We grow leaf crops in shallow trays that rest on posts, and carry them to harvest by hand. We need a small mobile robot that drives under a tray, lifts it clear of its neighbours, weighs it and takes it away.

1. Tray: 976 x 1026 x 58 mm, up to 30 kg wet. Its floor has pockets 26 mm deep underneath; four lie 202 mm fore and aft and 226 mm either side of its centre. Trays stand up to 15 mm off their mark.
2. Rows: tray undersides are 680 mm above the floor, lanes between posts 620 mm wide, turning places 1 m across.
3. Loaded, it leaves along the gap between two rows, 60 mm wide at the rims. Neighbouring crop reaches 900 mm. Leaves may be brushed; rims may not be touched.
4. A full lift takes at most 15 s. A raised tray stays up if power fails.
5. Weigh each tray within 0.3 kg.
6. Drive at 1.5 m/s, for 9 hours per charge, over 6 mm sills and 1:20 ramps. Stop within 1.5 m, loaded.
7. A 70 N sideways push on a raised, full tray must not start to tip it.
8. Air is damp, 5 to 40 °C, with drips from above.
9. Anyone in the bay must be able to stop it, although the tray hides it from above.
10. Our mechanics have hand tools only. They must change batteries without dismantling the lifting gear.
11. At most 110 kg with an empty tray.
12. 60 a year, at a build cost of about 12,000 euros.

The maker should be an ordinary automation firm: machining, sheet metal, welding, plastics forming and printing in house or nearby, with outside foundries, moulders, extruders, platers, spring makers and electronics assemblers.

The designer's answer:

**What the rows demand**

The robot must be lower than 680 mm when it enters and hold the tray above 900 mm when it leaves. In between, at 680 to 738 mm, it must fit a 60 mm gap with room to steer. So it is a low, wide base, a wide platform and something very thin between them.

**A thin scissor, not a mast**

A telescopic mast on a 359 mm deck has about 300 mm of collapsed height. Two tubes with 100 mm of overlap reach 500 mm, but 900 mm above the floor needs over 540. Three nested tubes would have to share the gap, and the thinnest would steady a tray a metre wide. A scissor with pairs of plates 130 mm apart is steadier, but cannot enter the gap.

I choose a single scissor, thin at its waist. Its arms measure 635 mm between end pivots and swing from 13.2 to 67 degrees. The platform rises from 565 to 1005 mm. Four 25 mm pointed locators bring the folded height to 590 mm. Each narrows from 42 to 6 mm, so it leads the tray in from at least 18 mm aside.

**Arms that pass through each other**

The outer arm is one milled piece, 38 mm thick at its waist, with a 20.3 mm slot. An 18 mm blade passes through it. The blade's wide foot and upper cheeks could not follow, so they are dowelled and screwed on afterwards.

With the lift raised, the full-depth waist stays 38 mm wide from about 655 to 785 mm above the floor, and leaves 11 mm on either side in the gap. Above that the forks spread to 148 mm and push leaves aside.

Strength is no problem. Folded, the outer arm carries about 68 N m at its centre; the slotted section has about 10 cm³, so 7 MPa, where 6061-T6 yields at about 240. Stiffness against sway sets the sizes.

**Screw, gears and brake**

Tray, platform and half the arms make about 42 kg, or 412 N. At 13.2 degrees the slider needs 412 / tan 13.2° = 1.75 kN. The drive gives 3.2 kN continuously.

A single-start trapezoidal screw would turn about two thirds of the motor's work into heat and wear. A 16 x 10 ball screw needs 1750 x 0.010 / (2π x 0.9) = 3.1 N m; the gearmotor gives 6 N m. At 35 mm/s the 370 mm stroke takes 10.6 s.

A ball screw runs back under load, so the motor has a spring-applied brake: 0.4 N m x 25 = 10 N m at the gearhead, against about 2.5 N m from the load. In line, the 215 mm gearmotor would stand far out beyond the nose, so it lies beside the screw, 99 mm away. A belt could break between load and brake. Two gears of that centre distance would be 51 mm in tip radius, and the screw is only 46 mm above the deck. Four equal steel gears of 22 teeth fit.

**Weighing the whole lift**

Cells under the platform would need cables up the arms. Instead the complete lift stands on four 50 kg single-point cells. Lift and tray weigh about 55 kg, or 14 kg a cell when centred. Screws under the cells catch overloads. Motor and sensor cables still bridge the scale; they are left slack and tared out.

**A low base on six wheels**

Geared motors inboard of the wheels would have about 47 mm between side plate and tyre. Hub motors leave that room to their brakes and a 16 mm thick arm. Four castors carry the base, and each drive wheel sits on a sprung trailing arm that presses it down with about 170 N.

Loaded, the robot weighs about 119 kg. A 1:20 ramp takes 58 N, plus about 23 N of rolling drag. The motors give 2 x 5 / 0.0605 = 165 N, and the tyres grip with 170 N at a friction of 0.5. At the foot of the ramp the axle's place rises 4.8 mm off the floor; the wheels drop 8 mm. They also rise 7 mm, but stiff buffers take over after the first millimetre.

**Sixty a year**

Casting and moulding tools would be spread over too few robots. Arms, beam and bearing blocks are milled from 6061, which also suits the damp; the bearing blocks are anodised. Walls and floor are laser-cut steel, powder coated, and the walls are folded. The deck and platform are laser-cut aluminium.

The skins are vacuum-formed ASA. A sheet cannot be drawn into the scanner's slot, so its roof, the brow, is formed apart and welded on. The stop button's bracket, the cleats and the interface box are printed.

**Power, stops and cables**

At a mean 110 W, nine hours take 990 Wh. Two 12 V 55 Ah lead-acid batteries hold 1320 Wh. Lithium would save mass, but the mass limit allows lead, it lies low, and it is cheaper.

A stop button stands out from the left flank. Since the tray hides it, everyone in the bay also wears a radio stop transmitter. Either one cuts the drives and closes all three brakes. No cable climbs the arms: both limit sensors and the motor stay at the bottom. The boards are ordered varnished, and a gasket seals the deck to the skins.

**Assembly and service**

The base is built from the floor plate upward, then closed with skins and deck. The lift is built on its beam and set on the cells. Then its blade is passed through the outer arm, and cheeks and platform follow.

The rear wall is a portal. With the rear skin drawn back and unplugged and the door off, the strapped batteries slide out backward under the lift. Before a gear is taken off, a screw parked in the deck goes into the beam behind the raised slider and holds it.

**Check against the brief**

- Tray: 30 kg met in the sums above. 15 mm off its mark: met if the robot itself stops within 10 mm, since the points lead the tray, as drawn, in from 25 mm; to be tested. It seats only one way round or half a turn from that.
- Under the trays: met, 590 mm. Lanes: met, about 546 mm over button and plugs. Turning: met, 865 mm circle.
- Gap: met at its full 60 mm, with 38 mm at rim height. Two neighbours that both stand 15 mm off toward it would leave 30 mm and block it. So before it fetches a tray, it stops on the mark of each one along its way out and lifts it just off its posts. The locators lead the tray toward its mark as it rises, but not wholly onto it: seated, they stand about 5 mm from the pockets' slanting walls, as the tray is drawn, and so it may be set down up to 9 mm aside. How truly it sets them down and steers, together within 11 mm a side, is to be tested. Two neighbours that both lie 9 mm toward the gap leave 60 - 2 x 9 = 42 mm, and so only 2 mm a side for steering. If that is too little, the locators must fit the pockets more closely.
- Crop: met, platform underside at 998 mm; the forks brush leaves.
- Lift time: met, 10.6 s. Holding without power: met, four times the load's torque.
- Weighing within 0.3 kg: to be tested, with the cables fitted.
- Speed: met on the level and uphill, 1.5 m/s at 237 rpm; missed down a ramp with a load, where it is held to 1.3 m/s. Unless the buyer allows that, stiffer wheel springs must add grip, at the side push's expense. Nine hours: met on paper, at 75 % of a new pack's capacity, but missed by an old one at 5 °C, which gives about 0.85 x 0.8 = 68 %. The pack must become larger or lithium, or the buyer agree to a midday charge. Ramps: met on the slope and at its foot. At its top the wheels are pushed up 4.8 mm, mostly against their buffers; how far that lifts the castors must be worked out. Sills of 6 mm: missed from a standstill, since a castor pair with 415 N on it needs 415 x 16.2 / 19 = 354 N to climb one, and the motors peak at 2 x 9 / 0.0605 = 298 N; to be tested with a run-up. The buyer is asked whether wedges 6 x 20 = 120 mm long may make each sill a 1:20 ramp.
- Stopping: braking takes load off the trailing arms, which leaves 170 / (1 + 0.5 x 60.5 / 90) = 127 N on each tyre at a friction of 0.5. The two then brake 119 kg with 127 N, in 1.05 m plus the relays' delay; to be tested on a wet floor. Down a 1:20 ramp, 127 + 23 - 58 = 92 N would stop it from 1.5 m/s in 1.46 m plus that delay, which leaves the delay almost nothing. So it is held to 1.3 m/s there, and stops in 119 x 1.3² / (2 x 92) = 1.09 m plus the delay.
- Side push: the castors carry about 830 N at a mean 125 mm from the middle, 107 mm when swung inward. That gives 84 N at the rim at worst; to be tested. Nobody may lean on a tray that it carries: 830 x 107 / (513 - 107) = 219 N down on the rim starts to tip it, and no castors within this round base would bear a grown person there. So trays may be worked on only once they stand on posts, and a card handed out with each transmitter says so and why.
- Damp and drips: to be tested. The ball screw is open, with wipers only, and needs greasing. 5 to 40 °C: not shown; how hot computer and boards get in the closed base has to be calculated.
- Stopping by anyone: missed. Whoever wears a transmitter can stop it, but someone without one could be run down. The scanner is for navigation and is not relied on as a safety device, so a safety scanner in the stop circuit must replace it, at more size and cost. Its place has to be worked out, since slot and bracket are shaped round a scanner 60 mm wide, and so have its fields, which must narrow between the posts. It will see nothing behind, so elsewhere the robot backs at 0.3 m/s at most. It could still hit someone there, so a pressure-sensitive rear edge must join the stop circuit.
- Battery change: met with hand tools, but the pack weighs 34 kg, so once out its strap and cables must come off, and it is lifted as two batteries of 17 kg.
- Mass: 93 kg estimated with the empty tray; to be weighed.
- Cost: not costed, so 12,000 euros is unproven until the parts list is priced. Lead batteries, bought hub wheels, formed skins and printed small parts serve it.
- Rear stop: if the drive ran the slider into it at its 4.2 kN peak, the screw's bearing retainer would be stressed past yield and might bend. A motor that stalls can reach its peak at any speed, so the controller caps the downward torque at 1.5 N m at the gearhead, which is enough because the lift's own weight helps it down. The screw then pushes with at most 1.5 x 2π / 0.010 = 940 N. Each of the retainer's two screws holds half of that, 10.7 mm outside the bearing's push, and 470 x 10.7 / 32 mm³ is about 160 MPa, where the steel yields at about 205. That leaves out the clamping: the bearings stand 0.1 mm proud, so the screws already bend the retainer. Before release the stress under both together must be worked out, and the bearings made less proud or a stronger steel chosen if it passes yield. The lift also creeps at 5 mm/s over the last 20 mm, and all the way down until it has found its lower sensor. The retainer depends on these settings, so a replacement controller must be given them too.

**Still unsafe beside people**

The safety scanner and the rear edge are not yet in the model that follows, and hold up its release. Nor are the wedges, which await the buyer.

design.py (build123d, millimetres) builds the pieces and their assembly, and ends with product, the parts list, where each made piece names the folder of its shop programs. Part 1 of 4:

FILE: design.py
"""Greenhouse tray carrier: a round differential-drive base with a slim scissor lift that stands on four load cells."""

import math
from functools import cache

from build123d import *


UP, DOWN, FORE, AFT, LEFT, RIGHT = (0, 0, 1), (0, 0, -1), (1, 0, 0), (-1, 0, 0), (0, 1, 0), (0, -1, 0)
SIDES = (1, -1)
ON, UNDER = (Align.CENTER, Align.CENTER, Align.MIN), (Align.CENTER, Align.CENTER, Align.MAX)

# ISO metric fasteners
PITCH = {3: 0.5, 4: 0.7, 5: 0.8, 6: 1, 8: 1.25, 10: 1.5}
CORE = {3: 2.5, 4: 3.3, 5: 4.2, 6: 5, 8: 6.8}
CLEAR = {3: 3.4, 4: 4.5, 5: 5.5, 6: 6.6, 10: 10.5}
CAP_HEAD = {3: 5.5, 4: 7, 5: 8.5, 6: 10}
COUNTERBORE = {3: 6.5, 4: 8, 5: 10, 6: 11}
LEAD_IN, PIN_PLAY, END_PLAY = 0.5, 0.03, 0.15

# Skin
BASE_R, BASE_HALF, BLEND_R, SKIN = 279.5, 254, 150, 3
DRAFT = 1.2  # the flats and the scanner slot leave their forming tools at this angle
SEAM_X, SEAM_GAP = 48, 1
SKIRT_Z, SPLIT_Z, COVER_TOP, SPLIT_GAP = 42, 222, 351, 0.18
TUCK_Z, TUCK_R, SHOULDER_Z, SHOULDER_R = 75, 100, 337, 30
NOSE_Z, NOSE_HALVES = 247, (136, 120)
SLOT_X, SLOT_Z, SLOT_R, SLOT_LIP, SLOT_ROOTS = 42, 286, 17, 5, (2.5, 5)
SLOT_WALL = [(-20, 247), (88, 244, 30), (204, 55, 40)]
SCANNER_X, SCANNER_NOTCH, SCANNER_SILL = 228, 33, 267
BROW_Z, BOND = 291, 0.05  # a sheet cannot be drawn into the scanner slot, so its roof is formed apart and welded on
WINDOW = [(100, 226, 4), (80, 186, 4)]
PANE_ZS, PANE_ANGLE = (WINDOW[1][1] - 6, WINDOW[0][1] + 10), 48
PORT_W, PORT_H, PORT_Z = 60, 40, 157
PORT_FLAT_X, PORT_FLAT_ZS = 273, (134, 171)
NOSE_HOLE_D, NOSE_HOLE_Y, NOSE_HOLE_Z = 7, 43, 85
SOUND_HOLE_D, SOUND_PITCH, SOUND_Y, SOUND_Z = 3.5, 8, 84, 279
PANEL = [(-161, 362), (-157, 290, 60), (-120, 256, 26), (16, 346, 8), (-40, 362)]
PANEL_LAP, PANEL_GAP, PANEL_PAD_Y = 7, 0.4, -240
BUTTON_X, BUTTON_Z, LAMP_AT = -98, 302, (-79, 314)
USB_XS, USB_Z, HUB_SCREW_XS = (-90, -66, -40), 338, (-110, -22)
STOP_X, ISOLATOR_ANGLE, OUTLET_ANGLE, RELEASE_ANGLE, CONTROLS_Z, CONTROL_HOLE = -60, 180, 203, 157, 303, 22.3  # IEC 60947-5-1 22 mm holes
STOP_BRACKET_XS, STOP_BRACKET_DEEP, STOP_BRACKET_H, STOP_BRACKET_TOP = (-34, 24), 60, 75, 12  # it leads a blow on the stop button into the deck
STOP_WEB, STOP_POCKET, STOP_INSERTS = 3, 38, [(-26, -22), (-26, -52)]
CLEAT_W, CLEAT_H, CLEAT_BACK, CLEAT_HOLE, WASHER_T = 24, 30, 9, 6.5, 1.6  # cleats are bonded in a fixture; wide holes under washers take up what it leaves
DECK_CLEAT_IN, DECK_CLEAT_ANGLE = 39, 54
FLOOR_CLEAT_IN, FLOOR_CLEAT_ANGLE, REAR_CLEAT_ANGLE = 19, 72, 146
GASKET, GASKET_INSET, SEAM_STRIP = (3, 3), 4.2, (12, 1.5)
SPLICE_W, SPLICE_H, SPLICE_T, SPLICE_ANGLES, BROW_SPLICE_Y = 30, 40, 4, (42, -42, 138, 180, -138), 185

# Deck
DECK_Z, DECK_T, DECK_INSET = 359, 6, 4
DECK_NOSE, DECK_TAIL = (268, 134, 22), [(-165, 245, 60), (-340, 140, 25)]
GRID_PITCH, GRID_COUNT = 50, (9, 7)  # M5 accessory grid

# Chassis
FLOOR_Z, FLOOR_T, FLOOR_INSET = 47, 5, 10
THICK, THIN = 4, 2
BULKHEAD_X, BULKHEAD_HALF, BULKHEAD_FOOT, BULKHEAD_FLANGE = 143, 142, 92, 26
BULKHEAD_H = DECK_Z - DECK_T - FLOOR_Z
BULKHEAD_NOTCH, BULKHEAD_NOTCH_H = 4, 52  # each edge stands clear of the scanner slot's formed wall
BULKHEAD_SCREW_X, FOOT_SCREW_YS, HEAD_SCREW_YS = 162, (-60, -20, 20, 60), (-135, 70, 135)  # no deck screw lies under the lift drive
CABLE_WINDOW, CABLE_WINDOW_Y, CABLE_WINDOW_Z = (46, 62), 89, 301
SIDE_Y, SIDE_ZS, SIDE_SCREW_Y, SIDE_SCREW_ZS = 117, (100, 342), 133, (115, 255, 327)
BATTERY, TERMINAL_Y, TERMINAL_H = (138, 229, 208), 92, 5
BAND_W, BAND_T, BAND_Z, PULL_LOOP = 50, 1, 85, (10, 110)  # the strapped pair of batteries slides out backward on the floor plate
BATTERY_XS = [BULKHEAD_X - BAND_T - (k + 0.5) * BATTERY[0] for k in (0, 1)]
THERMISTOR, THERMISTOR_AT = (20, 10, 5), (-22, -72)
DOOR_ZS, DOOR_STEP, DOOR_SCREW_Y, DOOR_SCREW_ZS = (100, 245), (100, 125), 131, (135, 235)
PAD, PAD_Z = (140, 50, 20), 175  # the door squeezes this foam to 13 mm against the batteries
POST_D, LUG_T, BOOT_D, BOOT_H = 16, 1, 22, 16
FUSE, FUSE_AT = (22, 30, 24), (32, 8)  # its holder is bolted straight onto the plus post
SHELF_GAP, SHELF_HALF, SHELF_LEG, SHELF_SCREW_Y, SHELF_SCREW_Z = 3, 58, 30, 30, 278
SHELF_Z, SHELF_SLIDE = FLOOR_Z + BATTERY[2] + SHELF_GAP, 4
NOSE_X, BRACKET_HALF, BRACKET_FOOT, BRACKET_ZS, BRACKET_SCREW_Y, BRACKET_SCREW_ZS = 198, 40, 60, (125, 343), 52, (140, 328)
SCANNER_Z, SCANNER_SCREW_Y, SCANNER_SCREW_Z, CAMERA_Z, CAMERA_SCREW_Y, PORT_SCREW_Y = 313, 25.5, 332, 206, 22.5, 20
COMPUTER, COMPUTER_Z, COMPUTER_SCREWS = (54, 150, 120), 160, (82, 45)
CAMERA, CAMERA_R, CAMERA_STEM, CAMERA_PLAY, CAMERA_SOCKET_X = (25, 90, 25), 8, 45, 0.3, 8  # the lenses stand 6.5 mm behind the pane, and the opening leaves them 60 degrees up and down
RADIO, RADIO_AT, RADIO_SCREW_Y = (70, 45, 25), (12, 312), 41
STANDOFF_D, STANDOFF_L, BOARD_T = 4.2, 10, 1.6
POWER_BOARD, WHEEL_BOARD, LIFT_BOARD, BOARD_EDGE, WHEEL_BOARD_Z = (170, 100), (110, 76), (112, 70), 5, 200

# Running gear
WHEEL_D, WHEEL_W, TRACK = 121, 43, 375
AXLE_Z = WHEEL_D / 2
SWING_X, SWING_Y, SWING_W, SWING_H, SWING_BOSS, SWING_NOSE, SWING_TAIL, SWING_TAIL_T = 90, 132, 16, 30, 48, 13, 160, 10
SWING_UP, SWING_DOWN, SEAT_HALF, NOSE_RELIEF = 4.5, 5.2, 12, (11.5, -6)  # the wheel rises 7 mm and drops 8 mm
HUB_PILOT, HUB_SCREWS = 18, (14, 9)
CLEVIS_XS, CLEVIS_CHEEK, CLEVIS_H, CLEVIS_SCREW_XS = (-19, 30), 12, 25, (-12, 23)
SPRING_D, SPRING_WIRE, SPRING_COILS, SPRING_FREE, SPRING_POST, SPRING_WASHER_T, BUMP_L = 22, 2.2, 11, 86, 90, 2.5, 57  # 170 N on each tyre; its buffer takes over after 1 mm of rise
SPRING_ZS = AXLE_Z + SWING_H / 2, FLOOR_Z + SPRING_POST - SPRING_WASHER_T
SPRING_L = SPRING_ZS[1] - SPRING_ZS[0]
ARCH_R, ARCH_RISE, ARCH_WALL, ARCH_LIP, ARCH_YS, ARCH_EAR, ARCH_SCREW = 66, 20, 2.4, 11, (153, 215), (85, 18), (77, 206)
FRONT_CASTOR, REAR_CASTOR, CASTOR_H, CASTOR_D, CASTOR_TRAIL, CASTOR_HOLE = (208, 102), (-178, 149), 70, 50, 18, 80
HAT_W, HAT_SPAN, HAT_FOOT, HAT_SCREWS = 40, 48, 76, (68, 10)
CASTOR_BLOCK_XS, CASTOR_BLOCK_HALF, CASTOR_ROOF, CASTOR_SCREW_XS, CASTOR_SCREW_Y = (-22, 42, 86), 26, 8, (51, 78), 17
PORTAL_Z, PORTAL_HALF, PORTAL_LINTEL_Z, PORTAL_SCREW_Y = CASTOR_H + CASTOR_ROOF, 118, 264, 132  # the rear wall stands on the castor blocks, and leaves the batteries' way free

# Scissor: two arms of 25 inches between their end pivots
ARM, RAISED, FOLDED = 317.5, 67, 13
FIXED_X, FOOT_Z = 256, 395
SPAN, RISE = 2 * ARM * math.cos(math.radians(RAISED)), 2 * ARM * math.sin(math.radians(RAISED))
SLIDER_X, TOP_Z = FIXED_X - SPAN, FOOT_Z + RISE
CENTRE = (FIXED_X - SPAN / 2, 0, FOOT_Z + RISE / 2)
STROKE = math.floor(2 * ARM * math.cos(math.radians(FOLDED)) - SPAN)
ARM_HALF, TIP_R, TAPER_FROM, TAPER_R, PRONG, ARM_CHAMFER = 30, 16, 255, 200, 14, 1.5
WAIST, FORK_LOW, FORK_TOP, FORK_ROOT, FORK_SKIN, SKIN_END = 19, 66, 74, 196, 8, 262
FLARE_LOW, FLARE_TOP = [(-132, FORK_LOW, 70), (-72, WAIST, 70)], [(148, WAIST, 90), (226, FORK_TOP, 90)]
BLADE_HALF, BLADE_UNDER, BLADE_SLOT = 9, 27, (-147, 146)
SCREW_POCKET, SCREW_POCKET_FLOOR = [(-205, 47), (-120, 10)], -4
CHEEK_FROM, CHEEK_KNEE, CHEEK_LAND, CHEEK_SEAT = 128, (205, 50), 1, 50
CHEEK_HEEL = (16, 7)  # clears the outer arm when the slider has run into its rear buffer
BOSS = [(198, ARM_HALF), (247, 0, 9), (215, -BLADE_UNDER)]
CHEEK_SCREWS = [(231, 0), (208, 14), (208, -12)]
FOOT_HALF, FOOT_WEB, FOOT_SLOT_FLOOR, FOOT_NOTCH = 62, 20, 20, -298
FOOT_SIDE = [(-148, ARM_HALF, 6), (-105, 1, 4), (-142, -21, 4), (-177, -12, 4), (-179, 9, 9), (-238, 22, 20), (-283, 9, 9), (-287, -29, 3)]
FOOT_WINDOW = [(-122, 0, 6.5), (-148, 21, 6.5), (-170, 10, 6.5), (-170, -7, 6.5), (-140, -14, 6.5)]
FOOT_SCREWS = [(-149, 12), (-147, -3)]
CHEEK_DOWELS, FOOT_DOWELS, ARM_DOWEL_L, DOWEL_DEEP = [(160, 0), (217, 0)], [(-132, 0), (-163, 2)], 40, 13
CLIP_RECESS_D, CLIP_RECESS = 21, 2.5
HEAD_RECESS, RAIL_RELIEF = 5.5, (208, 24, 7)
TARGET_X, TARGET_HEAD, M8_WASHER = -260, 5.3, 1.6  # this steel head reaches the middle of the lower limit sensor at the end of the stroke
CLIP_GROOVE, GROOVE_W, PIN_END = {10: 9.6, 12: 11.5}, 1.1, 1.3  # DIN 471
CENTRE_HOLE, PIN_LOCK_Y = 3, 42

# Lift frame
CELL, CELL_Y, CELL_HOLES = (130, 30, 22), 172, (53, 7.5)  # single-point cell with M6 holes at 106 x 15
CELL_SPACER = (24, 32, 5)
CELL_Z = DECK_Z + CELL_SPACER[2]
CELL_STOP, CELL_STOP_GAP = (17, 163), 0.8  # a screw under each loaded end is set to touch at 60 kg
FRAME_Z, BRIDGE_T, RIGGER_W, RIGGER_H, FRONT_RIGGER_X, REAR_RIGGER_X = 362, 10, 28, 43, 222, -270
PIVOT_BLOCK_X, PIVOT_BLOCK_Y, FOOT_PIN_HALF, SET_SCREW_Y = 267, 120, 100, 85
BEAM_XS, BEAM_HALF, BEAM_T, BEAM_TAIL_X, BEAM_TAIL_DROP = (-430, 240), 45, 17, -345, 14
BEAM_Z = FRAME_Z + BEAM_T
LAP_SCREWS, LAP_DOWEL_Y = (7, 14), 32
DOWEL_D, DOWEL_L, DOWEL_TIGHT, DOWEL_FREE = 6, 16, 5.97, 6.05  # ISO 8734 m6 pins in reamed holes
RAIL_X, RAIL_Y, RAIL_L, RAIL_PITCH, RAIL_H = -132, 35, 470, 25, 13  # miniature profile rail 12
RAIL_W, RAIL_SEAT, RAIL_SEAT_END = 12, 1.5, 9  # each rail is pushed against a shoulder that is milled with the dowel holes
RAIL_Z = BEAM_Z - RAIL_SEAT
SERVICE_STOP, SERVICE_PARK = (-11, 18), (-225, 90)  # the parked screw goes behind the raised slider before the motor plate is taken off
CARRIAGE_X, CARRIAGE_SCREWS = 39, (10, 10)
SLIDER_XS, SLIDER_HUB_X, SLIDER_TOP, SLIDER_HUB_UNDER, SLIDER_BOSS = (-13, 66), 14, 31, 6.5, (20.5, 13.5)
SLIDER_HALF = FORK_LOW - PRONG - 1 - END_PLAY
BUFFER, OVERRUNS, TOE_HS, TOE_HALF, TOE_DOWEL_XS, TOE_DOWEL_Y = (5, 16, 11), (3, 1), (5.5, 8), 24, (121, -368), 16  # front and rear end stops
TOE_RIB_H = 17  # the front stop meets the nut's flange just under the screw, between two screw heads, which spares the carriages
TOE_GAP = 3  # the rear toe leaves its pads room to give
SCREW_Z, SCREW_D, SCREW_LEAD, SCREW_FROM, NUT_D, NUT_L, NUT_FLANGE, NUT_PCD = 405, 16, 10, -384, 28, 57, 10, 38  # DIN 69051 nut
NUT_BORE = 28.5  # the nut finds the screw's axis before its flange is tightened
TOE_XS = (round(SLIDER_X + SLIDER_XS[1] + NUT_FLANGE + OVERRUNS[0] + BUFFER[0]), round(SLIDER_X - STROKE + SLIDER_HUB_X - OVERRUNS[1] - TOE_GAP))
HOUSING_X, HOUSING_L, HOUSING_HALF, HOUSING_H, MOTOR_PLATE, MOTOR_PLATE_Y = 163, 32, 30, 50, 8, -127
HOUSING_SCREW_XS, HOUSING_SCREW_Y, RETAINER_SCREW_Y = (-25, -8), 22, 19
THRUST_D, THRUST_W, THRUST_PROUD = 28, 8, 0.1  # two 7001 bearings stand proud of their bore, so that the retainer clamps them
RETAINER_T = 4  # it takes the screw's thrust when the slider is driven into its rear stop
END_BLOCK_X, END_BLOCK, END_SCREW_Y = -390, (20, 56, 40), 20
END_PAD, END_PAD_Y = (4, 14, 10), 20  # the rear stop meets the slider close to the screw's axis, which spares the carriages
MODULE, TEETH, PRESSURE_ANGLE, BACKLASH = 1.5, 22, 20, 0.1  # four equal spur gears tie the screw to the motor and its brake
GEAR_X, GEAR_W, GEAR_HUB_D, GEAR_HUB_L, GEAR_SCREW_IN = 197, 15, 23, 11, 4
MOTOR_Y, MOTOR_PILOT, MOTOR_PCD = -3 * MODULE * TEETH, 26, 35
IDLER_X, IDLER_YS, IDLER_SHOULDER, IDLER_SEAT = GEAR_X - GEAR_HUB_L - GEAR_W, (-MODULE * TEETH, -2 * MODULE * TEETH), 30, 8
IDLER_SPACER_D = 14  # it bears on the idler's inner ring, and clears the bearing retainer
EAR_T, EAR_YS, EAR_SCREW_Y, EAR_SCREW_Z = 22, (-57, -42), -49.5, 16  # a dowel between the motor plate's screws keeps the gears' distance
GUARD_L, GUARD_WALL, GUARD_CHAMFER, GUARD_BEVEL, GUARD_SCREW_ZS = 39, 3, (17, 8), 2.5, (15, -7)
APRON_Z = DECK_Z + 7  # guard and motor plate reach this low beside the beam, which keeps fingers from the gears
SENSOR, SENSOR_Y, SENSOR_HOLES, SENSOR_GAP, LEDGE_X, LEDGE_H = (28, 18, 14), 12, (-8, 8), 1.5, -36, 38
LEDGE_Y = -FORK_LOW - M8_WASHER - TARGET_HEAD - SENSOR_GAP  # the pivot screw passes this sensor 6.5 mm off, the arm 8.4 mm
PIVOT_SHOULDER, SHOULDER_HEAD = 10, (16, 7)  # ISO 7379
POST, POST_FOOT, POST_SCREW_X, POST_SLIDE = (28, 12, 29), (58, 5), 20.5, 5  # holds the upper limit sensor beside the left pivot screw's head
POST_AT = (round(SLIDER_X + SHOULDER_HEAD[0] / 2), SLIDER_HALF + PIVOT_SHOULDER + SHOULDER_HEAD[1] + SENSOR_GAP + SENSOR_Y)

# Platform and tray
PLATFORM_UNDER, PLATFORM_T, PLATFORM, PLATFORM_R, TONGUE_X, TONGUE_HALF = 19, 6, (560, 500), 50, -412, 36
PLATFORM_Z = TOP_Z + PLATFORM_UNDER + PLATFORM_T
TOP_RAIL_X, TOP_RAIL_L, TOP_RAIL_PITCH, TOP_RAIL_ROW, TOP_RAIL_H = -108, 580, 40, 11.5, 16  # wide miniature profile rail 15
TOP_CARRIAGE_SCREWS, TOP_SLIDER_XS, TOP_SLIDER_UNDER, TOP_SLIDER_HALF = (10, 22.5), (-14, 62), 15, 44
TOP_BLOCK_XS, TOP_BLOCK_UNDER, TOP_BLOCK_SCREW_XS, TOP_BLOCK_SCREW_Y = (-30, 17), 14, (-22, 11), 45
TOP_BLOCK_HALF = FORK_TOP - PRONG - 1 - END_PLAY
TOP_POCKET, TOP_POCKET_Z, TOP_POCKET_FLOOR = (64, 22), 2, -9
LOCATOR_AT, LOCATOR_D, DRAIN_AT, DRAIN = (202, 226), 42, (236, 192), (42, 9)
LOCATOR_LAND, LOCATOR_H, LOCATOR_TIP, LOCATOR_THREAD = 7, 25, 6, 12  # the point leads the tray in from 25 mm aside
TRAY, TRAY_H, TRAY_R, TRAY_SLOPE, TRAY_WALL = (976, 1026), 58, 26, 20, 3
CHANNEL_H, CHANNEL_W, CHANNEL_SLOPE, LATTICE, PILLOW_R = 26, 14, 18, (188, 282), 6
SPOUT_YS, SPOUT_OUT, SPOUT_H, SPOUT_SLOPE = (45, 400), 26, 26, 40

# Boxes on the deck
BOX_AT, BOX, BOX_SEAM, BOX_WALL, BOX_FLANGE, BOX_FLANGE_T = (-4, -198), (146, 92, 73), 47, 3, 19, 5
BOX_SCREWS, LID_SCREWS, LID_MIDDLE_Y, BOX_BOSS_H = (83, 28), (66, 39), 40.5, 10
BOX_LIP, BOX_LIP_H, BOX_LIP_PLAY = 1.2, 4, 0.3  # stands up inside the lid and keeps drips out
BOX_ENTRIES = [(-23, 35, 14), (-7, 36, 3), (7, 36, 6.6), (22, 36, 3.5)]  # place along the rear wall, height and cable diameter
DRIVE_AT, DRIVE, DRIVE_SCREW_X = (-40, -138), (160, 24, 98), 87
JUNCTION_AT, JUNCTION, JUNCTION_SCREW_X = (-5, 198), (100, 80, 58), 57
JUNCTION_SEAM = 44
COIL_AT, COIL_RS, USB_PLUG_LS, USB_TAIL = (-160, -216), (36, 22), (19, 27), 24
TUNNEL_XS, TUNNEL, TIE_MOUNT, BOOT_L, BOOT_ANGLE = (88, -128), (26, 4), (13, 4), 26, 50


def mirrored(half):
    """An outline that is symmetric about its first axis."""
    return [*half, *[(u, -v, *r) for u, v, *r in reversed(half)]]


def corners(u, v):
    return [(a * u, b * v) for a in SIDES for b in SIDES]


def polar(r, angle):
    return r * math.cos(math.radians(angle)), r * math.sin(math.radians(angle))


def row(count, pitch):
    return [(k - (count - 1) / 2) * pitch for k in range(count)]


def at_height(spots, z):
    return [(x, y, z) for x, y in spots]


def facing(at, way):
    return Location(Plane(at, z_dir=way))


def rounded(points):
    """A polygon; a third number rounds that corner."""
    if sum(a[0] * b[1] - b[0] * a[1] for a, b in zip(points, [*points[1:], points[0]])) < 0:
        points = points[::-1]
    with BuildSketch() as sketch:
        Polygon(*[p[:2] for p in points], align=None)
        for u, v, r in [p for p in points if len(p) == 3]:
            fillet(sketch.vertices().sort_by_distance((u, v, 0))[0], r)
    return sketch.sketch


def grown(shape, by):
    with BuildSketch() as sketch:
        add(shape)
        if by:
            offset(amount=by)
    return sketch.sketch


def strip(path, t):
    """The section of a bent sheet: its middle runs along the path, and bends have an inner radius of one thickness."""
    with BuildSketch() as sketch:
        with BuildLine():
            FilletPolyline(*path, radius=1.5 * t)
        trace(line_width=t)
    return sketch.sketch


def block(xs, ys, zs, mode=Mode.ADD):
    with Locations((sum(xs) / 2, sum(ys) / 2, sum(zs) / 2)):
        Box(abs(xs[1] - xs[0]), abs(ys[1] - ys[0]), abs(zs[1] - zs[0]), mode=mode)


def across(half):
    return -half, half


def disc(d, z0, z1, mode=Mode.ADD):
    with Locations((0, 0, min(z0, z1))):
        Cylinder(d / 2, abs(z1 - z0), align=ON, mode=mode)


def drill(spots, way, d, depth, lead=0):
    """Holes from the spots into a face that looks along way."""
    with Locations(*[facing(p, way) for p in spots]):
        Cylinder(d / 2, depth, align=UNDER, mode=Mode.SUBTRACT)
        if lead:
            Cone(d / 2, d / 2 + lead, lead, align=UNDER, mode=Mode.SUBTRACT)


def tap(spots, way, m, depth):
    """Blind threads, with the tap drill three pitches deeper."""
    drill(spots, way, m, depth)
    drill(spots, way, CORE[m], depth + 3 * PITCH[m])


def counterbore(spots, way, m, seat, depth):
    drill(spots, way, CLEAR[m], depth)
    drill(spots, way, COUNTERBORE[m], seat)


def countersink(spots, way, m, depth):
    """For ISO 10642 heads."""
    drill(spots, way, CLEAR[m], depth, (2.24 * m - CLEAR[m]) / 2)


def slots(plane, spots, d, slide, depth):
    """Long holes along the plane's first axis."""
    with BuildSketch(plane) as holes:
        with Locations(*spots):
            SlotCenterToCenter(slide, d)
    extrude(holes.sketch, depth, mode=Mode.SUBTRACT)


def pivot_bore(x, z, d, outer, inner=0):
    """A reamed hole along y, with a lead-in at each mouth."""
    for s in SIDES:
        drill([(x, s * outer, z)], (0, s, 0), d, outer - inner, LEAD_IN)
        if inner:
            drill([(x, s * inner, z)], (0, -s, 0), d, LEAD_IN, LEAD_IN)


# ---------------------------------------------------------------- skin

def flat_y(x, end):
    return BASE_HALF - end * (x - SEAM_X) * math.tan(math.radians(DRAFT))


def plan(inset, end):
    """The base's outline, true for the front (end = 1) or the rear half (-1)."""
    with BuildSketch() as sketch:
        Circle(BASE_R - inset)
        add(rounded(mirrored([(x, flat_y(x, end) - inset) for x in across(2 * BASE_R)])), mode=Mode.INTERSECT)
        fillet([v for v in sketch.vertices() if abs(v.Y) > BLEND_R], BLEND_R - inset)
    return sketch.sketch


def whole_plan(inset):
    with BuildSketch() as sketch:
        for end in SIDES:
            add(plan(inset, end) & Pos(SEAM_X + end * BASE_R, 0) * Rectangle(2 * BASE_R, 2 * BASE_R, mode=Mode.PRIVATE))
    return sketch.sketch


def blend_centre(end, side):
    lean = math.radians(DRAFT)
    turn = math.asin((flat_y(0, end) * math.cos(lean) - BLEND_R) / (BASE_R - BLEND_R)) - lean
    return end * (BASE_R - BLEND_R) * math.cos(turn), side * (BASE_R - BLEND_R) * math.sin(turn)


@cache
def hull(inset, end, slotted=False):
    """The base as one solid, inset from its outer face."""
    with BuildPart() as body:
        extrude(Plane.XY.offset(TUCK_Z - TUCK_R + inset) * plan(inset, end), SHOULDER_Z + SHOULDER_R - TUCK_Z + TUCK_R - 2 * inset)
        fillet(body.edges().group_by(Axis.Z)[0], TUCK_R - inset)
        fillet(body.edges().group_by(Axis.Z)[-1], SHOULDER_R - inset)
        if end > 0:
            add(port_recess(inset), mode=Mode.SUBTRACT)
        if slotted:
            with BuildPart(mode=Mode.PRIVATE) as slot:
                with BuildSketch(Plane.XZ.shift_origin((SLOT_X, 0, SLOT_Z))):
                    with BuildLine():
                        lip = CenterArc((0, 0), SLOT_R + inset, 90 + DRAFT, 180 - 2 * DRAFT)
                        upper = PolarLine(lip @ 0, BASE_R, DRAFT)
                        lower = PolarLine(lip @ 1, BASE_R, -DRAFT)
                        Line(upper @ 1, lower @ 1)
                    make_face()
                extrude(amount=BASE_R, both=True)
                wall = extrude(grown(rounded(mirrored(SLOT_WALL)), -inset), DECK_Z, mode=Mode.SUBTRACT)
                fillet([e for e in slot.edges().filter_by(Axis.Z, reverse=True) if wall.distance_to(e @ 0.5) < 0.01], SLOT_ROOTS[inset > 0])
            outside = body.part.shell()
            add(slot.part, mode=Mode.SUBTRACT)
            fillet([e for e in body.edges() if outside.distance_to(e @ 0.5) < 0.01 and slot.part.distance_to(e @ 0.5) < 0.01], SLOT_LIP - inset)
    return body.part


def shell(end, zs, slotted=False):
    add(hull(0, end, slotted))
    add(hull(SKIN, end, slotted), mode=Mode.SUBTRACT)
    block((SEAM_X + end * SEAM_GAP / 2, end * 2 * BASE_R), across(BASE_R), zs, Mode.INTERSECT)


def nose_line(lift):
    """All above the line where the front covers meet."""
    half = [(BASE_R, SPLIT_Z + lift), (NOSE_HALVES[0], SPLIT_Z + lift, 6), (NOSE_HALVES[1], NOSE_Z + lift, 6)]
    return rounded([(BASE_R, DECK_Z), *half, *[(-y, *rest) for y, *rest in half[::-1]], (-BASE_R, DECK_Z)])


def slot_wall(y, z):
    """A place on the straight back wall of the scanner slot, with x along the way that wall looks."""
    (x0, y0, _), (x1, y1, _) = SLOT_WALL[1:]
    slope = (x1 - x0) / (y0 - y1)
    return Pos(x0 + (y0 - abs(y)) * slope, y, z) * Rot(0, 0, math.copysign(math.degrees(math.atan(slope)), y))


def sound_holes():
    """Seven sound holes in the right wall of the scanner slot, and the way that wall looks."""
    wall = slot_wall(-SOUND_Y, SOUND_Z)
    return [tuple((wall * Pos(0, u, v)).position) for u, v in [(0, 0), *[polar(SOUND_PITCH, 60 * k) for k in range(6)]]], tuple(wall.x_axis.direction)


def on_rear(angle):
    return Rot(0, 0, angle) * Pos(BASE_R, 0, CONTROLS_Z) * Rot(0, 90, 0)


STOP_PLACE = Pos(STOP_X, flat_y(STOP_X, -1) + 0.1, CONTROLS_Z) * Rot(0, 0, 90 + DRAFT) * Rot(0, 90, 0)  # on the left flank, where it stands out beyond the deck
CONTROL_PLACES = [STOP_PLACE, on_rear(ISOLATOR_ANGLE), on_rear(OUTLET_ANGLE), on_rear(RELEASE_ANGLE)]
STOP_MOUNT = Pos(STOP_X, flat_y(STOP_X, -1), DECK_Z - DECK_T) * Rot(0, 0, DRAFT)


def port_recess(inset):
    """The flat round the charging port, with a slope above and below."""
    x, (low, high), spread, run = PORT_FLAT_X - inset, PORT_FLAT_ZS, inset * math.tan(math.radians(22.5)), 10
    with BuildPart() as recess:
        extrude(Plane.XZ * rounded([(x + run, low - spread - run), (x, low - spread, 4 + inset), (x, high + spread, 4 + inset), (x + run, high + spread + run)]), BLEND_R, both=True)
    return recess.part


def make_front_skirt():
    with BuildPart() as cover:
        shell(1, (SKIRT_Z, NOSE_Z + 1))
        extrude(Plane.YZ * nose_line(0), BASE_R + 1, mode=Mode.SUBTRACT)
        with BuildSketch(Plane.YZ):
            add(rounded([*WINDOW, *[(-y, z, r) for y, z, r in WINDOW[::-1]]]))
            with Locations((0, PORT_Z)):
                RectangleRounded(PORT_W, PORT_H, 4)
            with Locations(*[(s * NOSE_HOLE_Y, NOSE_HOLE_Z) for s in SIDES]):
                Circle(NOSE_HOLE_D / 2)
        extrude(amount=BASE_R + 1, mode=Mode.SUBTRACT)
    return cover.part


def make_rear_skirt():
    with BuildPart() as cover:
        shell(-1, (SKIRT_Z, SPLIT_Z))
    return cover.part


def scanner_notch():
    return rounded(mirrored([(NOSE_X - 22, SCANNER_NOTCH, 12), (SCANNER_X + 30, SCANNER_NOTCH, 25)]))


def make_front_cover():
    with BuildPart() as cover:
        shell(1, (SPLIT_Z, BROW_Z), slotted=True)
        extrude(Plane.YZ * nose_line(SPLIT_GAP), BASE_R + 1, mode=Mode.INTERSECT)
        extrude(Plane.XY.offset(SCANNER_SILL) * scanner_notch(), DECK_Z - SCANNER_SILL, mode=Mode.SUBTRACT)
        drill(*sound_holes(), SOUND_HOLE_D, SKIN + 1)
    return cover.part


def make_brow():
    with BuildPart() as brow:
        shell(1, (BROW_Z + SPLIT_GAP, COVER_TOP), slotted=True)
        extrude(Plane.XY.offset(SCANNER_SILL) * scanner_notch(), DECK_Z - SCANNER_SILL, mode=Mode.SUBTRACT)
    return brow.part


def slot_end_outline(gap):
    with BuildSketch(Plane.XZ.shift_origin((SLOT_X + 10, 0, SLOT_Z))) as outline:
        SlotCenterToCenter(20, 2 * (SLOT_R + SLOT_LIP + 2 - gap))
    return outline.sketch


def make_slot_end():
    """The scanner slot's round end, which would lock the rear cover on its forming tool; turned over, it serves the other side."""
    down = Pos(0, 0, -SLOT_Z)
    with BuildPart() as end:  # welded in flush as a piece of its own
        add(down * hull(0, -1, True))
        extrude(down * slot_end_outline(SPLIT_GAP), BASE_R, mode=Mode.INTERSECT)
        with BuildPart():  # lap behind the cover
            add(down * hull(SKIN + BOND, -1, True))
            extrude(down * slot_end_outline(-PANEL_LAP), BASE_R, mode=Mode.INTERSECT)
            block((0, SEAM_X - SEAM_STRIP[0] / 2 - 1), (-BASE_R, SKIN + 1 - SLOT_WALL[1][1]), across(2 * SLOT_R), Mode.INTERSECT)
        with BuildPart(mode=Mode.SUBTRACT):
            add(down * hull(SKIN, -1, True))
            block((0, SEAM_X - SEAM_STRIP[0] / 2 - 1), (-BASE_R, SKIN + 1 - SLOT_WALL[1][1]), across(2 * SLOT_R), Mode.SUBTRACT)
        block((0, SEAM_X - SEAM_GAP / 2), across(BASE_R), across(2 * SLOT_R), Mode.INTERSECT)
    return end.part


def make_rear_cover():
    with BuildPart() as cover:
        shell(-1, (SPLIT_Z + SPLIT_GAP, COVER_TOP))
        extrude(slot_end_outline(0), BASE_R, both=True, mode=Mode.SUBTRACT)
        extrude(Plane.XZ * rounded(PANEL), BASE_R, mode=Mode.SUBTRACT)
        with Locations(*CONTROL_PLACES):
            Hole(CONTROL_HOLE / 2, 2 * SKIN)
    return cover.part


def make_camera_window():
    with BuildPart() as pane:
        with BuildSketch(Plane.XZ.rotated((0, 0, -PANE_ANGLE / 2))):
            with Locations((BASE_R - SKIN - THIN, 0)):
                Rectangle(THIN, PANE_ZS[1] - PANE_ZS[0], align=Align.MIN)
        revolve(axis=Axis.Z, revolution_arc=PANE_ANGLE)
    return pane.part


def button_place():
    x, y = blend_centre(-1, -1)
    return Pos(x, y, BUTTON_Z) * Rot(0, 0, -90 + math.degrees(math.asin((BUTTON_X - x) / BLEND_R))) * Pos(BLEND_R, 0, 0) * Rot(0, 90, 0)


def make_service_panel():
    with BuildPart() as panel:
        add(hull(0, -1))
        extrude(Plane.XZ * grown(rounded(PANEL), -PANEL_GAP), BASE_R, mode=Mode.INTERSECT)
        with BuildPart():  # lap that is bonded behind the cover
            add(hull(SKIN + BOND, -1))
            extrude(Plane.XZ * grown(rounded(PANEL), PANEL_LAP), BASE_R, mode=Mode.INTERSECT)
        add(hull(SKIN + THIN, -1), mode=Mode.SUBTRACT)
        block(across(BASE_R), across(BASE_R), (SPLIT_Z, COVER_TOP), Mode.INTERSECT)
        block((HUB_SCREW_XS[0] - 6, HUB_SCREW_XS[1] + 6), (PANEL_PAD_Y - 7, PANEL_PAD_Y), (USB_Z - 8, USB_Z + 8))
        drill([(x, PANEL_PAD_Y, USB_Z) for x in HUB_SCREW_XS], LEFT, 4, 6)
        for x, (w, h) in zip(USB_XS, [(17, 9), (17, 9), (9, 17)]):
            block((x - w / 2, x + w / 2), (-BASE_R, 0), (USB_Z - h / 2, USB_Z + h / 2), Mode.SUBTRACT)
        with Locations(button_place()):
            Hole(16.2 / 2, 10)
        drill([(LAMP_AT[0], -BASE_R, LAMP_AT[1])], RIGHT, 4, 40)
    return panel.part


def cleat_places(z, angle, inward):
    return [Pos(*blend_centre(e, s), z) * Rot(0, 0, s * (90 - e * (90 - angle))) * Pos(BLEND_R - inward, 0, 0) for e in SIDES for s in SIDES]


FLOOR_CLEATS = cleat_places(FLOOR_Z, FLOOR_CLEAT_ANGLE, FLOOR_CLEAT_IN)
DECK_CLEATS = [*cleat_places(DECK_Z - DECK_T, DECK_CLEAT_ANGLE, DECK_CLEAT_IN)[:2], *[Rot(0, 0, s * REAR_CLEAT_ANGLE) * Pos(BASE_R - DECK_CLEAT_IN, 0, DECK_Z - DECK_T) for s in SIDES]]


def cleat(place, inward, way):
    """A block that is bonded inside a cover; its origin is the mouth of its insert."""
    block((-CLEAT_BACK, inward), across(CLEAT_W / 2), (0, -way[2] * CLEAT_H))
    add(place.inverse() * hull(SKIN + BOND, 1), mode=Mode.INTERSECT)
    drill([(0, 0, 0)], way, 5, 10)


def make_floor_cleat():
    with BuildPart() as part:
        cleat(FLOOR_CLEATS[0], FLOOR_CLEAT_IN, DOWN)
    return part.part


def make_deck_cleat():
    with BuildPart() as part:
        cleat(DECK_CLEATS[0], DECK_CLEAT_IN, UP)
        chamfer(part.edges().filter_by(Axis.Y).group_by(Axis.X)[0].sort_by(Axis.Z)[0], CLEAT_H - 12)
        block((DECK_CLEAT_IN - GASKET_INSET - GASKET[0] - 2, DECK_CLEAT_IN), across(CLEAT_W), (-GASKET[1] - 1, 0), Mode.SUBTRACT)
    return part.part


def make_stop_bracket():
    """The button's nut clamps the cover to its web. Its origin is on the deck's underside, in the cover's outer face."""
    back, web, relief = -STOP_BRACKET_DEEP, -SKIN - STOP_WEB, -GASKET_INSET - GASKET[0] - 2
    side = [(0, 1.5 * relief), (relief, 0), (back, 0), (back, -STOP_BRACKET_TOP - 2), (web - 2, -STOP_BRACKET_H), (0, -STOP_BRACKET_H)]
    with BuildPart() as bracket:
        extrude(Plane.YZ.offset(STOP_BRACKET_XS[0]) * rounded(side), STOP_BRACKET_XS[1] - STOP_BRACKET_XS[0])
        add(STOP_MOUNT.inverse() * hull(SKIN + BOND, -1), mode=Mode.INTERSECT)
        block(across(STOP_POCKET / 2), (back, web), (-STOP_BRACKET_H, -STOP_BRACKET_TOP), Mode.SUBTRACT)
        drill([(0, 0, CONTROLS_Z - DECK_Z + DECK_T)], LEFT, CONTROL_HOLE + 0.5, -web)
        drill(STOP_INSERTS, UP, 5, 10)
    return bracket.part


def make_deck_gasket(end):
    """It is stuck on the top edge of the front or the rear skin, and the deck squeezes it by a third."""
    with BuildPart() as tape:
        with BuildSketch():
            add(plan(GASKET_INSET, end))
            add(plan(GASKET_INSET + GASKET[0], end), mode=Mode.SUBTRACT)
        extrude(amount=GASKET[1])
        block((SEAM_X, end * 2 * BASE_R), across(BASE_R), (0, GASKET[1]), Mode.INTERSECT)
    return tape.part


def make_seam_strip():
    """It is stuck inside the rear skin, and the front skin slides over it. Its origin is under the seam."""
    with BuildPart() as seal:
        with Locations((-SEAM_X, 0, 0)):
            add(hull(SKIN + BOND, 1, True))
            add(hull(SKIN + SEAM_STRIP[1], 1, True), mode=Mode.SUBTRACT)
        block((0, SEAM_STRIP[0] / 2), (0, BASE_R), (FLOOR_Z + 1, COVER_TOP - GASKET[1]), Mode.INTERSECT)
        mirror(about=Plane.YZ)
    return seal.part


def make_splice():
    r = BASE_R - SKIN
    with BuildPart() as splice:
        block((-SPLICE_T, 1), across(SPLICE_W / 2), across(SPLICE_H / 2))
        with Locations(Pos(-r, 0, 0) * Rot(0, 0, 180)):
            Cylinder(r, SPLICE_H, mode=Mode.INTERSECT)
    return splice.part


CELL_PLACES = [Pos(x - e * CELL_HOLES[0], s * CELL_Y, CELL_Z) * Rot(0, 0, 90 - 90 * e) for e, x in zip(SIDES, (FRONT_RIGGER_X, REAR_RIGGER_X)) for s in SIDES]
CELL_SEATS = [(x - 2 * e * CELL_HOLES[0], s * CELL_Y) for e, x in zip(SIDES, (FRONT_RIGGER_X, REAR_RIGGER_X)) for s in SIDES]
CELL_FEET = [(x, y + v) for x, y in CELL_SEATS for v in across(CELL_HOLES[1])]
CELL_STOPS = [(x - e * CELL_STOP[0], s * CELL_STOP[1]) for e, x in zip(SIDES, (FRONT_RIGGER_X, REAR_RIGGER_X)) for s in SIDES]
DECK_SCREWS = [(e * BULKHEAD_SCREW_X, e * y) for e in SIDES for y in HEAD_SCREW_YS]
BOX_FEET = [(BOX_AT[0] + u, BOX_AT[1] + v) for u, v in corners(*BOX_SCREWS)]
DRIVE_FEET = [(DRIVE_AT[0] + e * DRIVE_SCREW_X, DRIVE_AT[1]) for e in SIDES]
JUNCTION_FEET = [(JUNCTION_AT[0] + e * JUNCTION_SCREW_X, JUNCTION_AT[1]) for e in SIDES]
POST_FEET = [(POST_AT[0] + e * POST_SCREW_X, POST_AT[1]) for e in SIDES]
DECK_INSERTS = [*DECK_CLEATS, *[STOP_MOUNT * Pos(x, y) for x, y in STOP_INSERTS]]
CASE_FEET, COVER_SCREWS = BOX_FEET + DRIVE_FEET + JUNCTION_FEET + POST_FEET, [(p.position.X, p.position.Y) for p in DECK_INSERTS]
DECK_GRID = [(x, y) for x in row(GRID_COUNT[0], GRID_PITCH) for y in row(GRID_COUNT[1], GRID_PITCH)
             if abs(abs(x) - BULKHEAD_SCREW_X) > 15 and all(math.dist((x, y), p) > 15 for p in CASE_FEET)]


def make_deck():
    with BuildPart() as deck:
        with BuildSketch():
            add(whole_plan(DECK_INSET))
            add(rounded(mirrored([(0, DECK_NOSE[1]), DECK_NOSE])))
            add(rounded(mirrored([(SEAM_X, BASE_HALF - DECK_INSET), *[(x, y + 1, r) for x, y, r in DECK_TAIL]])))
        extrude(amount=-DECK_T)
        countersink(DECK_SCREWS, UP, 4, DECK_T)
        drill(COVER_SCREWS, UP, CLEAT_HOLE, DECK_T)
        drill([*CELL_STOPS, SERVICE_PARK], UP, 6, DECK_T)
        drill(CELL_FEET, UP, CLEAR[6], DECK_T)
        drill(CASE_FEET, UP, 4, DECK_T)
        drill(DECK_GRID, UP, 5, DECK_T)
    return deck.part


def make_cell_spacer():
    with BuildPart() as spacer:
        with BuildSketch():
            RectangleRounded(*CELL_SPACER[:2], 3)
        extrude(amount=CELL_SPACER[2])
        drill([(0, v) for v in across(CELL_HOLES[1])], DOWN, CLEAR[6], CELL_SPACER[2])
    return spacer.part


def make_sensor_post():
    with BuildPart() as post:
        Box(*POST, align=ON)
        Box(POST_FOOT[0], POST[1], POST_FOOT[1], align=ON)
        slots(Plane.XY, [(x, 0) for x in across(POST_SCREW_X)], CLEAR[4], POST_SLIDE, POST_FOOT[1])
        tap([(x, 0, POST[2]) for x in SENSOR_HOLES], UP, 3, 7)
    return post.part


# ---------------------------------------------------------------- chassis

CASTORS = [(x, s * y) for x, y in (FRONT_CASTOR, REAR_CASTOR) for s in SIDES]
HAT_PLACES = [Pos(x, y, FLOOR_Z) * Rot(0, 0, round(math.degrees(math.atan(y / x)))) for x, y in CASTORS[:2]]
HAT_FEET = [tuple((place * Pos(v, u)).position)[:2] for place in HAT_PLACES for u, v in corners(*HAT_SCREWS)]
CASTOR_SCREWS = [(x, s * CASTOR_SCREW_Y) for x in CASTOR_SCREW_XS for s in SIDES]
CASTOR_FEET = [(x + u, y + v) for x, y in CASTORS[2:] for u, v in CASTOR_SCREWS]
BULKHEAD_FEET = [(BULKHEAD_SCREW_X, y) for y in FOOT_SCREW_YS]
CLEVIS_Y, CLEVIS_IN = SWING_Y + SWING_BOSS / 2, SWING_BOSS / 2 + 1 + END_PLAY
CLEVIS_HALF = SWING_BOSS / 2 + 1 + CLEVIS_CHEEK
CLEVIS_SCREWS = [(x, s * (CLEVIS_HALF - CLEVIS_CHEEK / 2)) for x in CLEVIS_SCREW_XS for s in SIDES]
CLEVIS_FEET = [(SWING_X + x, s * CLEVIS_Y + y) for s in SIDES for x, y in CLEVIS_SCREWS]
SPRING_POSTS = [(SWING_X - SWING_TAIL, s * (SWING_Y + SWING_W / 2)) for s in SIDES]
ARCH_FEET = corners(*ARCH_SCREW)


def board_holes(size):
    return corners(size[0] / 2 - BOARD_EDGE, size[1] / 2 - BOARD_EDGE)


POWER_HOLES = [*board_holes(POWER_BOARD), *[(0, s * (POWER_BOARD[1] / 2 - BOARD_EDGE)) for s in SIDES]]


def make_floor_plate():
    reach, inner, outer = WHEEL_D / 2 + 5, (TRACK - WHEEL_W) / 2 - 2, (TRACK + WHEEL_W) / 2 + 4
    nose, brake = SWING_X + SWING_NOSE + 3, BRAKE_D / 2 + 4
    well = [(-reach, inner, 4), (-brake, inner, 4), (-brake, SWING_Y - 7, 4), (36, SWING_Y - 7, 2), (36, SWING_Y - 1, 2), (nose, SWING_Y - 1, 2), (nose, SWING_Y + SWING_BOSS + 1, 2),
            (reach, SWING_Y + SWING_BOSS + 1, 4), (reach, outer, 4), (-reach, outer, 4)]
    with BuildPart() as plate:
        with BuildSketch() as blank:
            add(whole_plan(FLOOR_INSET))
            for x, y in CASTORS:
                SlotCenterPoint((1.2 * x, 1.2 * y), (x, y), CASTOR_HOLE, mode=Mode.SUBTRACT)
            fillet([v for v in blank.vertices() if abs(math.hypot(v.X, v.Y) - BASE_R + FLOOR_INSET) < 0.01 and 20 < abs(v.Y) < REAR_CASTOR[1] + 0.75 * CASTOR_HOLE], 5)
            for s in SIDES:
                add(rounded([(x, s * y, r) for x, y, r in well]), mode=Mode.SUBTRACT)
        extrude(amount=-FLOOR_T)
        drill(HAT_FEET + CASTOR_FEET + BULKHEAD_FEET + CLEVIS_FEET + ARCH_FEET, UP, 5, FLOOR_T)
        drill(SPRING_POSTS, UP, 8, FLOOR_T)
        drill([(p.position.X, p.position.Y) for p in FLOOR_CLEATS], UP, CLEAT_HOLE, FLOOR_T)
    return plate.part


BULKHEAD_PATH = [(BULKHEAD_FLANGE, THICK / 2), (THICK / 2, THICK / 2), (THICK / 2, BULKHEAD_H - THICK / 2), (BULKHEAD_FLANGE, BULKHEAD_H - THICK / 2)]
SIDE_SCREWS = [(s * SIDE_SCREW_Y, z) for s in SIDES for z in SIDE_SCREW_ZS]
SHELF_SCREWS = [(s * SHELF_SCREW_Y, SHELF_SCREW_Z) for s in SIDES]
BRACKET_SCREWS = [(s * BRACKET_SCREW_Y, z) for s in SIDES for z in BRACKET_SCREW_ZS]
COMPUTER_FEET = [(y, COMPUTER_Z + z) for y, z in corners(*COMPUTER_SCREWS)]
DOOR_SCREWS = [(s * DOOR_SCREW_Y, z) for s in SIDES for z in DOOR_SCREW_ZS]
RADIO_FEET = [(RADIO_AT[0] + s * RADIO_SCREW_Y, RADIO_AT[1]) for s in SIDES]


def make_bulkhead():
    with BuildPart() as wall:
        extrude(Plane.XZ * strip(BULKHEAD_PATH, THICK), BULKHEAD_HALF, both=True)
        with BuildSketch(Plane.YZ):
            for s in SIDES:
                add(rounded([(s * BULKHEAD_FOOT, 0), (s * BULKHEAD_FOOT, 20), (s * BULKHEAD_HALF, 50), (s * BULKHEAD_HALF, 0)]))
            with Locations(*[(s * CABLE_WINDOW_Y, CABLE_WINDOW_Z - FLOOR_Z) for s in SIDES]):
                RectangleRounded(*CABLE_WINDOW, 6)
            with Locations(*[(s * BULKHEAD_HALF, SLOT_Z - FLOOR_Z) for s in SIDES]):
                RectangleRounded(2 * BULKHEAD_NOTCH, BULKHEAD_NOTCH_H, 3)
        extrude(amount=BULKHEAD_FLANGE, mode=Mode.SUBTRACT)
        drill([(0, y, z - FLOOR_Z) for y, z in SIDE_SCREWS + SHELF_SCREWS + BRACKET_SCREWS], AFT, 4, THICK)
        drill([(BULKHEAD_SCREW_X - BULKHEAD_X, y, 0) for y in FOOT_SCREW_YS], DOWN, CLEAR[5], THICK)
        drill([(BULKHEAD_SCREW_X - BULKHEAD_X, y, BULKHEAD_H) for y in HEAD_SCREW_YS], UP, 4, THICK)
    return wall.part


PORTAL_H = DECK_Z - DECK_T - PORTAL_Z
PORTAL_PATH = [(-BULKHEAD_FLANGE, THICK / 2), (-THICK / 2, THICK / 2), (-THICK / 2, PORTAL_H - THICK / 2), (-BULKHEAD_FLANGE, PORTAL_H - THICK / 2)]
PORTAL_HEAD = [(BULKHEAD_X - BULKHEAD_SCREW_X, -y, PORTAL_H) for y in HEAD_SCREW_YS]
PORTAL_THREADS = {m: [(0, y, z - PORTAL_Z) for y, z in spots] for m, spots in ((4, SIDE_SCREWS + SHELF_SCREWS + RADIO_FEET), (5, DOOR_SCREWS))}

def make_portal():
    """The batteries pass under its lintel, their posts and fuse on either side of it."""
    top, jamb = CABLE_WINDOW_Z + CABLE_WINDOW[1] / 2 - PORTAL_Z, CABLE_WINDOW_Y - CABLE_WINDOW[0] / 2
    opening = mirrored([(0, PORTAL_HALF), (top, PORTAL_HALF, 6), (top, jamb, 6), (PORTAL_LINTEL_Z - PORTAL_Z, jamb, 6)])
    with BuildPart() as wall:
        extrude(Plane.XZ * strip(PORTAL_PATH, THICK), BULKHEAD_HALF, both=True)
        extrude(Plane.YZ * rounded([(y, z, *r) for z, y, *r in opening]), -BULKHEAD_FLANGE, mode=Mode.SUBTRACT)
        for m, spots in PORTAL_THREADS.items():
            drill(spots, FORE, m, THICK)
        drill([(BULKHEAD_X - BULKHEAD_SCREW_X, s * PORTAL_SCREW_Y, 0) for s in SIDES], DOWN, CLEAR[5] + 0.5, THICK)
        drill(PORTAL_HEAD, UP, 4, THICK)
    return wall.part


def make_battery_door():
    """It carries the computer. It lies flat here, with the height above the floor along y."""
    (low, top), (half, step) = DOOR_ZS, DOOR_STEP
    outline = mirrored([(low, half, 6), (step, half, 6), (step, BULKHEAD_HALF, 6), (top, BULKHEAD_HALF, 6)])
    with BuildPart() as door:
        extrude(rounded([(y, z, r) for z, y, r in outline]), THICK)
        drill(COMPUTER_FEET, DOWN, 4, THICK)
        drill(DOOR_SCREWS, DOWN, CLEAR[5] + 0.3, THICK)
    return door.part


INSIDE_X = BULKHEAD_X - THIN / 2
SIDE_PATH = [(-INSIDE_X, BULKHEAD_HALF - SIDE_Y), (-INSIDE_X, THIN / 2), (INSIDE_X, THIN / 2), (INSIDE_X, BULKHEAD_HALF - SIDE_Y)]


def make_side_plate():
    with BuildPart() as plate:
        extrude(strip(SIDE_PATH, THIN), SIDE_ZS[1] - SIDE_ZS[0], dir=UP)
        with BuildSketch(Plane.XZ):
            with Locations((0, CABLE_WINDOW_Z - 4 - SIDE_ZS[0])):
                RectangleRounded(220, CABLE_WINDOW[1], 10)
        extrude(amount=-THIN, mode=Mode.SUBTRACT)
        drill([(x, 0, WHEEL_BOARD_Z - SIDE_ZS[0] + z) for x, z in board_holes(WHEEL_BOARD)], RIGHT, STANDOFF_D, THIN)
        drill([(BULKHEAD_X, SIDE_SCREW_Y - SIDE_Y, z - SIDE_ZS[0]) for z in SIDE_SCREW_ZS], FORE, CLEAR[4] + 0.3, 2 * BULKHEAD_X)
        drill([(BULKHEAD_X, DOOR_SCREW_Y - SIDE_Y, z - SIDE_ZS[0]) for z in DOOR_SCREW_ZS], FORE, CLEAR[6], 2 * BULKHEAD_X)
    return plate.part


SHELF_PATH = [(-INSIDE_X, SHELF_LEG), (-INSIDE_X, THIN / 2), (INSIDE_X, THIN / 2), (INSIDE_X, SHELF_LEG)]


def make_battery_strap():
    """It keeps the batteries from jumping; its long holes set it so that they just slide under it."""
    with BuildPart() as strap:
        extrude(Plane.XZ * strip(SHELF_PATH, THIN), SHELF_HALF, both=True)
        drill(POWER_HOLES, DOWN, STANDOFF_D, THIN)
        slots(Plane((BULKHEAD_X, 0, -SHELF_Z), UP, AFT), [(z, y) for y, z in SHELF_SCREWS], CLEAR[4] + 0.3, SHELF_SLIDE, 2 * BULKHEAD_X)
    return strap.part


def make_battery_pad():
    with BuildPart() as pad:
        with BuildSketch():
            RectangleRounded(*PAD[:2], 5)
        extrude(amount=PAD[2])
    return pad.part


BRACKET_DEEP = NOSE_X - BULKHEAD_X - THICK
BRACKET_PATH = mirrored([(THIN / 2, BRACKET_FOOT), (THIN / 2, BRACKET_HALF - THIN / 2), (BRACKET_DEEP - THIN / 2, BRACKET_HALF - THIN / 2)])
SENSOR_SCREWS = [(s * y, z) for y, z in ((SCANNER_SCREW_Y, SCANNER_SCREW_Z), (CAMERA_SCREW_Y, CAMERA_Z)) for s in SIDES]


def make_sensor_bracket():
    with BuildPart() as bracket:
        extrude(strip(BRACKET_PATH, THIN), BRACKET_ZS[1] - BRACKET_ZS[0], dir=UP)
        drill([(0, y, z - BRACKET_ZS[0]) for y, z in BRACKET_SCREWS], AFT, CLEAR[4] + 0.3, THIN)
        drill([(BRACKET_DEEP, y, z - BRACKET_ZS[0]) for y, z in SENSOR_SCREWS], FORE, CLEAR[3], THIN)
        drill([(BRACKET_DEEP, s * PORT_SCREW_Y, PORT_Z - BRACKET_ZS[0]) for s in SIDES], FORE, CLEAR[4], THIN)
    return bracket.part


def make_camera_hood():
    """It holds the camera out to the pane, and keeps stray light from between the two."""
    with BuildPart() as hood:
        with BuildSketch(Plane.YZ.offset(CAMERA_STEM - SKIN)):
            RectangleRounded(CAMERA[1] + 2 * SKIN, CAMERA[2] + 2 * SKIN, CAMERA_R + SKIN)
        extrude(amount=2 * CAMERA[0])
        with BuildSketch(Plane.YZ.offset(CAMERA_STEM)):
            RectangleRounded(CAMERA[1] + 2 * CAMERA_PLAY, CAMERA[2] + 2 * CAMERA_PLAY, CAMERA_R + CAMERA_PLAY)
        extrude(amount=2 * CAMERA[0], mode=Mode.SUBTRACT)
        with BuildSketch(Plane.YZ):
            RectangleRounded(2 * CAMERA_SCREW_Y + 10, CAMERA[2], 5)
        extrude(amount=CAMERA_STEM)
        with Locations((-NOSE_X, 0, 0)):
            Cylinder(BASE_R - SKIN - THIN - 1, 2 * CAMERA[2], rotation=(0, 0, 180), mode=Mode.INTERSECT)
        block((SKIN, CAMERA_STEM), across(CAMERA_SCREW_Y - 5), across(CAMERA[2]), Mode.SUBTRACT)  # air rises past the camera's back
        block((CAMERA_STEM, 2 * CAMERA_STEM), (-CAMERA[1], 0), across(8), Mode.SUBTRACT)  # room for its plug
        drill([(0, s * CAMERA_SCREW_Y, 0) for s in SIDES], AFT, CLEAR[3] + 0.6, CAMERA_STEM)
    return hood.part


HAT_TOP = CASTOR_H - FLOOR_Z + THICK
HAT_PATH = [(y, z) for z, y in mirrored([(THICK / 2, -HAT_FOOT), (THICK / 2, -HAT_SPAN - THICK / 2), (HAT_TOP - THICK / 2, -HAT_SPAN - THICK / 2)])]


def make_castor_bridge():
    with BuildPart() as bridge:
        extrude(Plane.YZ * strip(HAT_PATH, THICK), HAT_W / 2, both=True)
        drill([(0, 0, HAT_TOP)], UP, CLEAR[10], THICK)
        drill([(v, u) for u, v in corners(*HAT_SCREWS)], DOWN, CLEAR[5] + 0.3, THICK)
    return bridge.part


def make_castor_block():
    """It reaches over a rear castor from the front. Its origin is on the floor plate, on the castor's axis."""
    (tail, heel, nose), top = CASTOR_BLOCK_XS, PORTAL_Z - FLOOR_Z
    with BuildPart() as part:
        extrude(rounded(mirrored([(tail, CASTOR_BLOCK_HALF, 20), (nose, CASTOR_BLOCK_HALF, 3)])), top)
        block((tail, heel), across(CASTOR_BLOCK_HALF), (0, top - CASTOR_ROOF), Mode.SUBTRACT)
        drill([(0, 0, top)], UP, CLEAR[10], CASTOR_ROOF)
        drill([(-BULKHEAD_SCREW_X - REAR_CASTOR[0], s * (REAR_CASTOR[1] - PORTAL_SCREW_Y), top) for s in SIDES], UP, 5, CASTOR_ROOF)
        counterbore(at_height(CASTOR_SCREWS, top), UP, 5, top - CLEVIS_H, top)
    return part.part


def make_left_swing_arm():
    """Its origin is on the pivot."""
    root, end, seat = -SWING_X - 23, -SWING_TAIL - SEAT_HALF, -SWING_TAIL + SEAT_HALF
    inner, outer = SWING_W / 2 - SEAT_HALF, SWING_W / 2 + SEAT_HALF
    with BuildPart() as arm:
        extrude(rounded([(SWING_NOSE, 0), (SWING_NOSE, SWING_BOSS), (-SWING_NOSE, SWING_BOSS), (-SWING_NOSE, SWING_W, 9), (seat + 8, SWING_W, 9), (seat - 4, outer, 8), (end, outer, 8),
                         (end, inner, 8), (seat - 4, inner, 8), (seat + 8, 0, 9)]), SWING_H / 2, both=True)
        block((root, end), across(SWING_BOSS), (-SWING_H, SWING_H / 2 - SWING_TAIL_T), Mode.SUBTRACT)
        block((NOSE_RELIEF[0], SWING_NOSE), (0, SWING_BOSS), (-SWING_H, NOSE_RELIEF[1]), Mode.SUBTRACT)
        drill([(0, 0, 0)], RIGHT, 12, SWING_BOSS, LEAD_IN)
        drill([(0, SWING_BOSS, 0)], LEFT, 12, 1, LEAD_IN)
        drill([(-SWING_X, SWING_W, 0)], LEFT, HUB_PILOT, SWING_W, LEAD_IN)
        drill([(x - SWING_X, SWING_W, z) for x, z in corners(*HUB_SCREWS)], LEFT, CLEAR[5], SWING_W)
        drill([(-SWING_TAIL - 0.5, SWING_W / 2, SWING_H / 2)], UP, 13, SWING_TAIL_T)
    return arm.part


def make_right_swing_arm():
    with BuildPart() as arm:
        mirror(make_left_swing_arm(), Plane.XZ)
    return arm.part
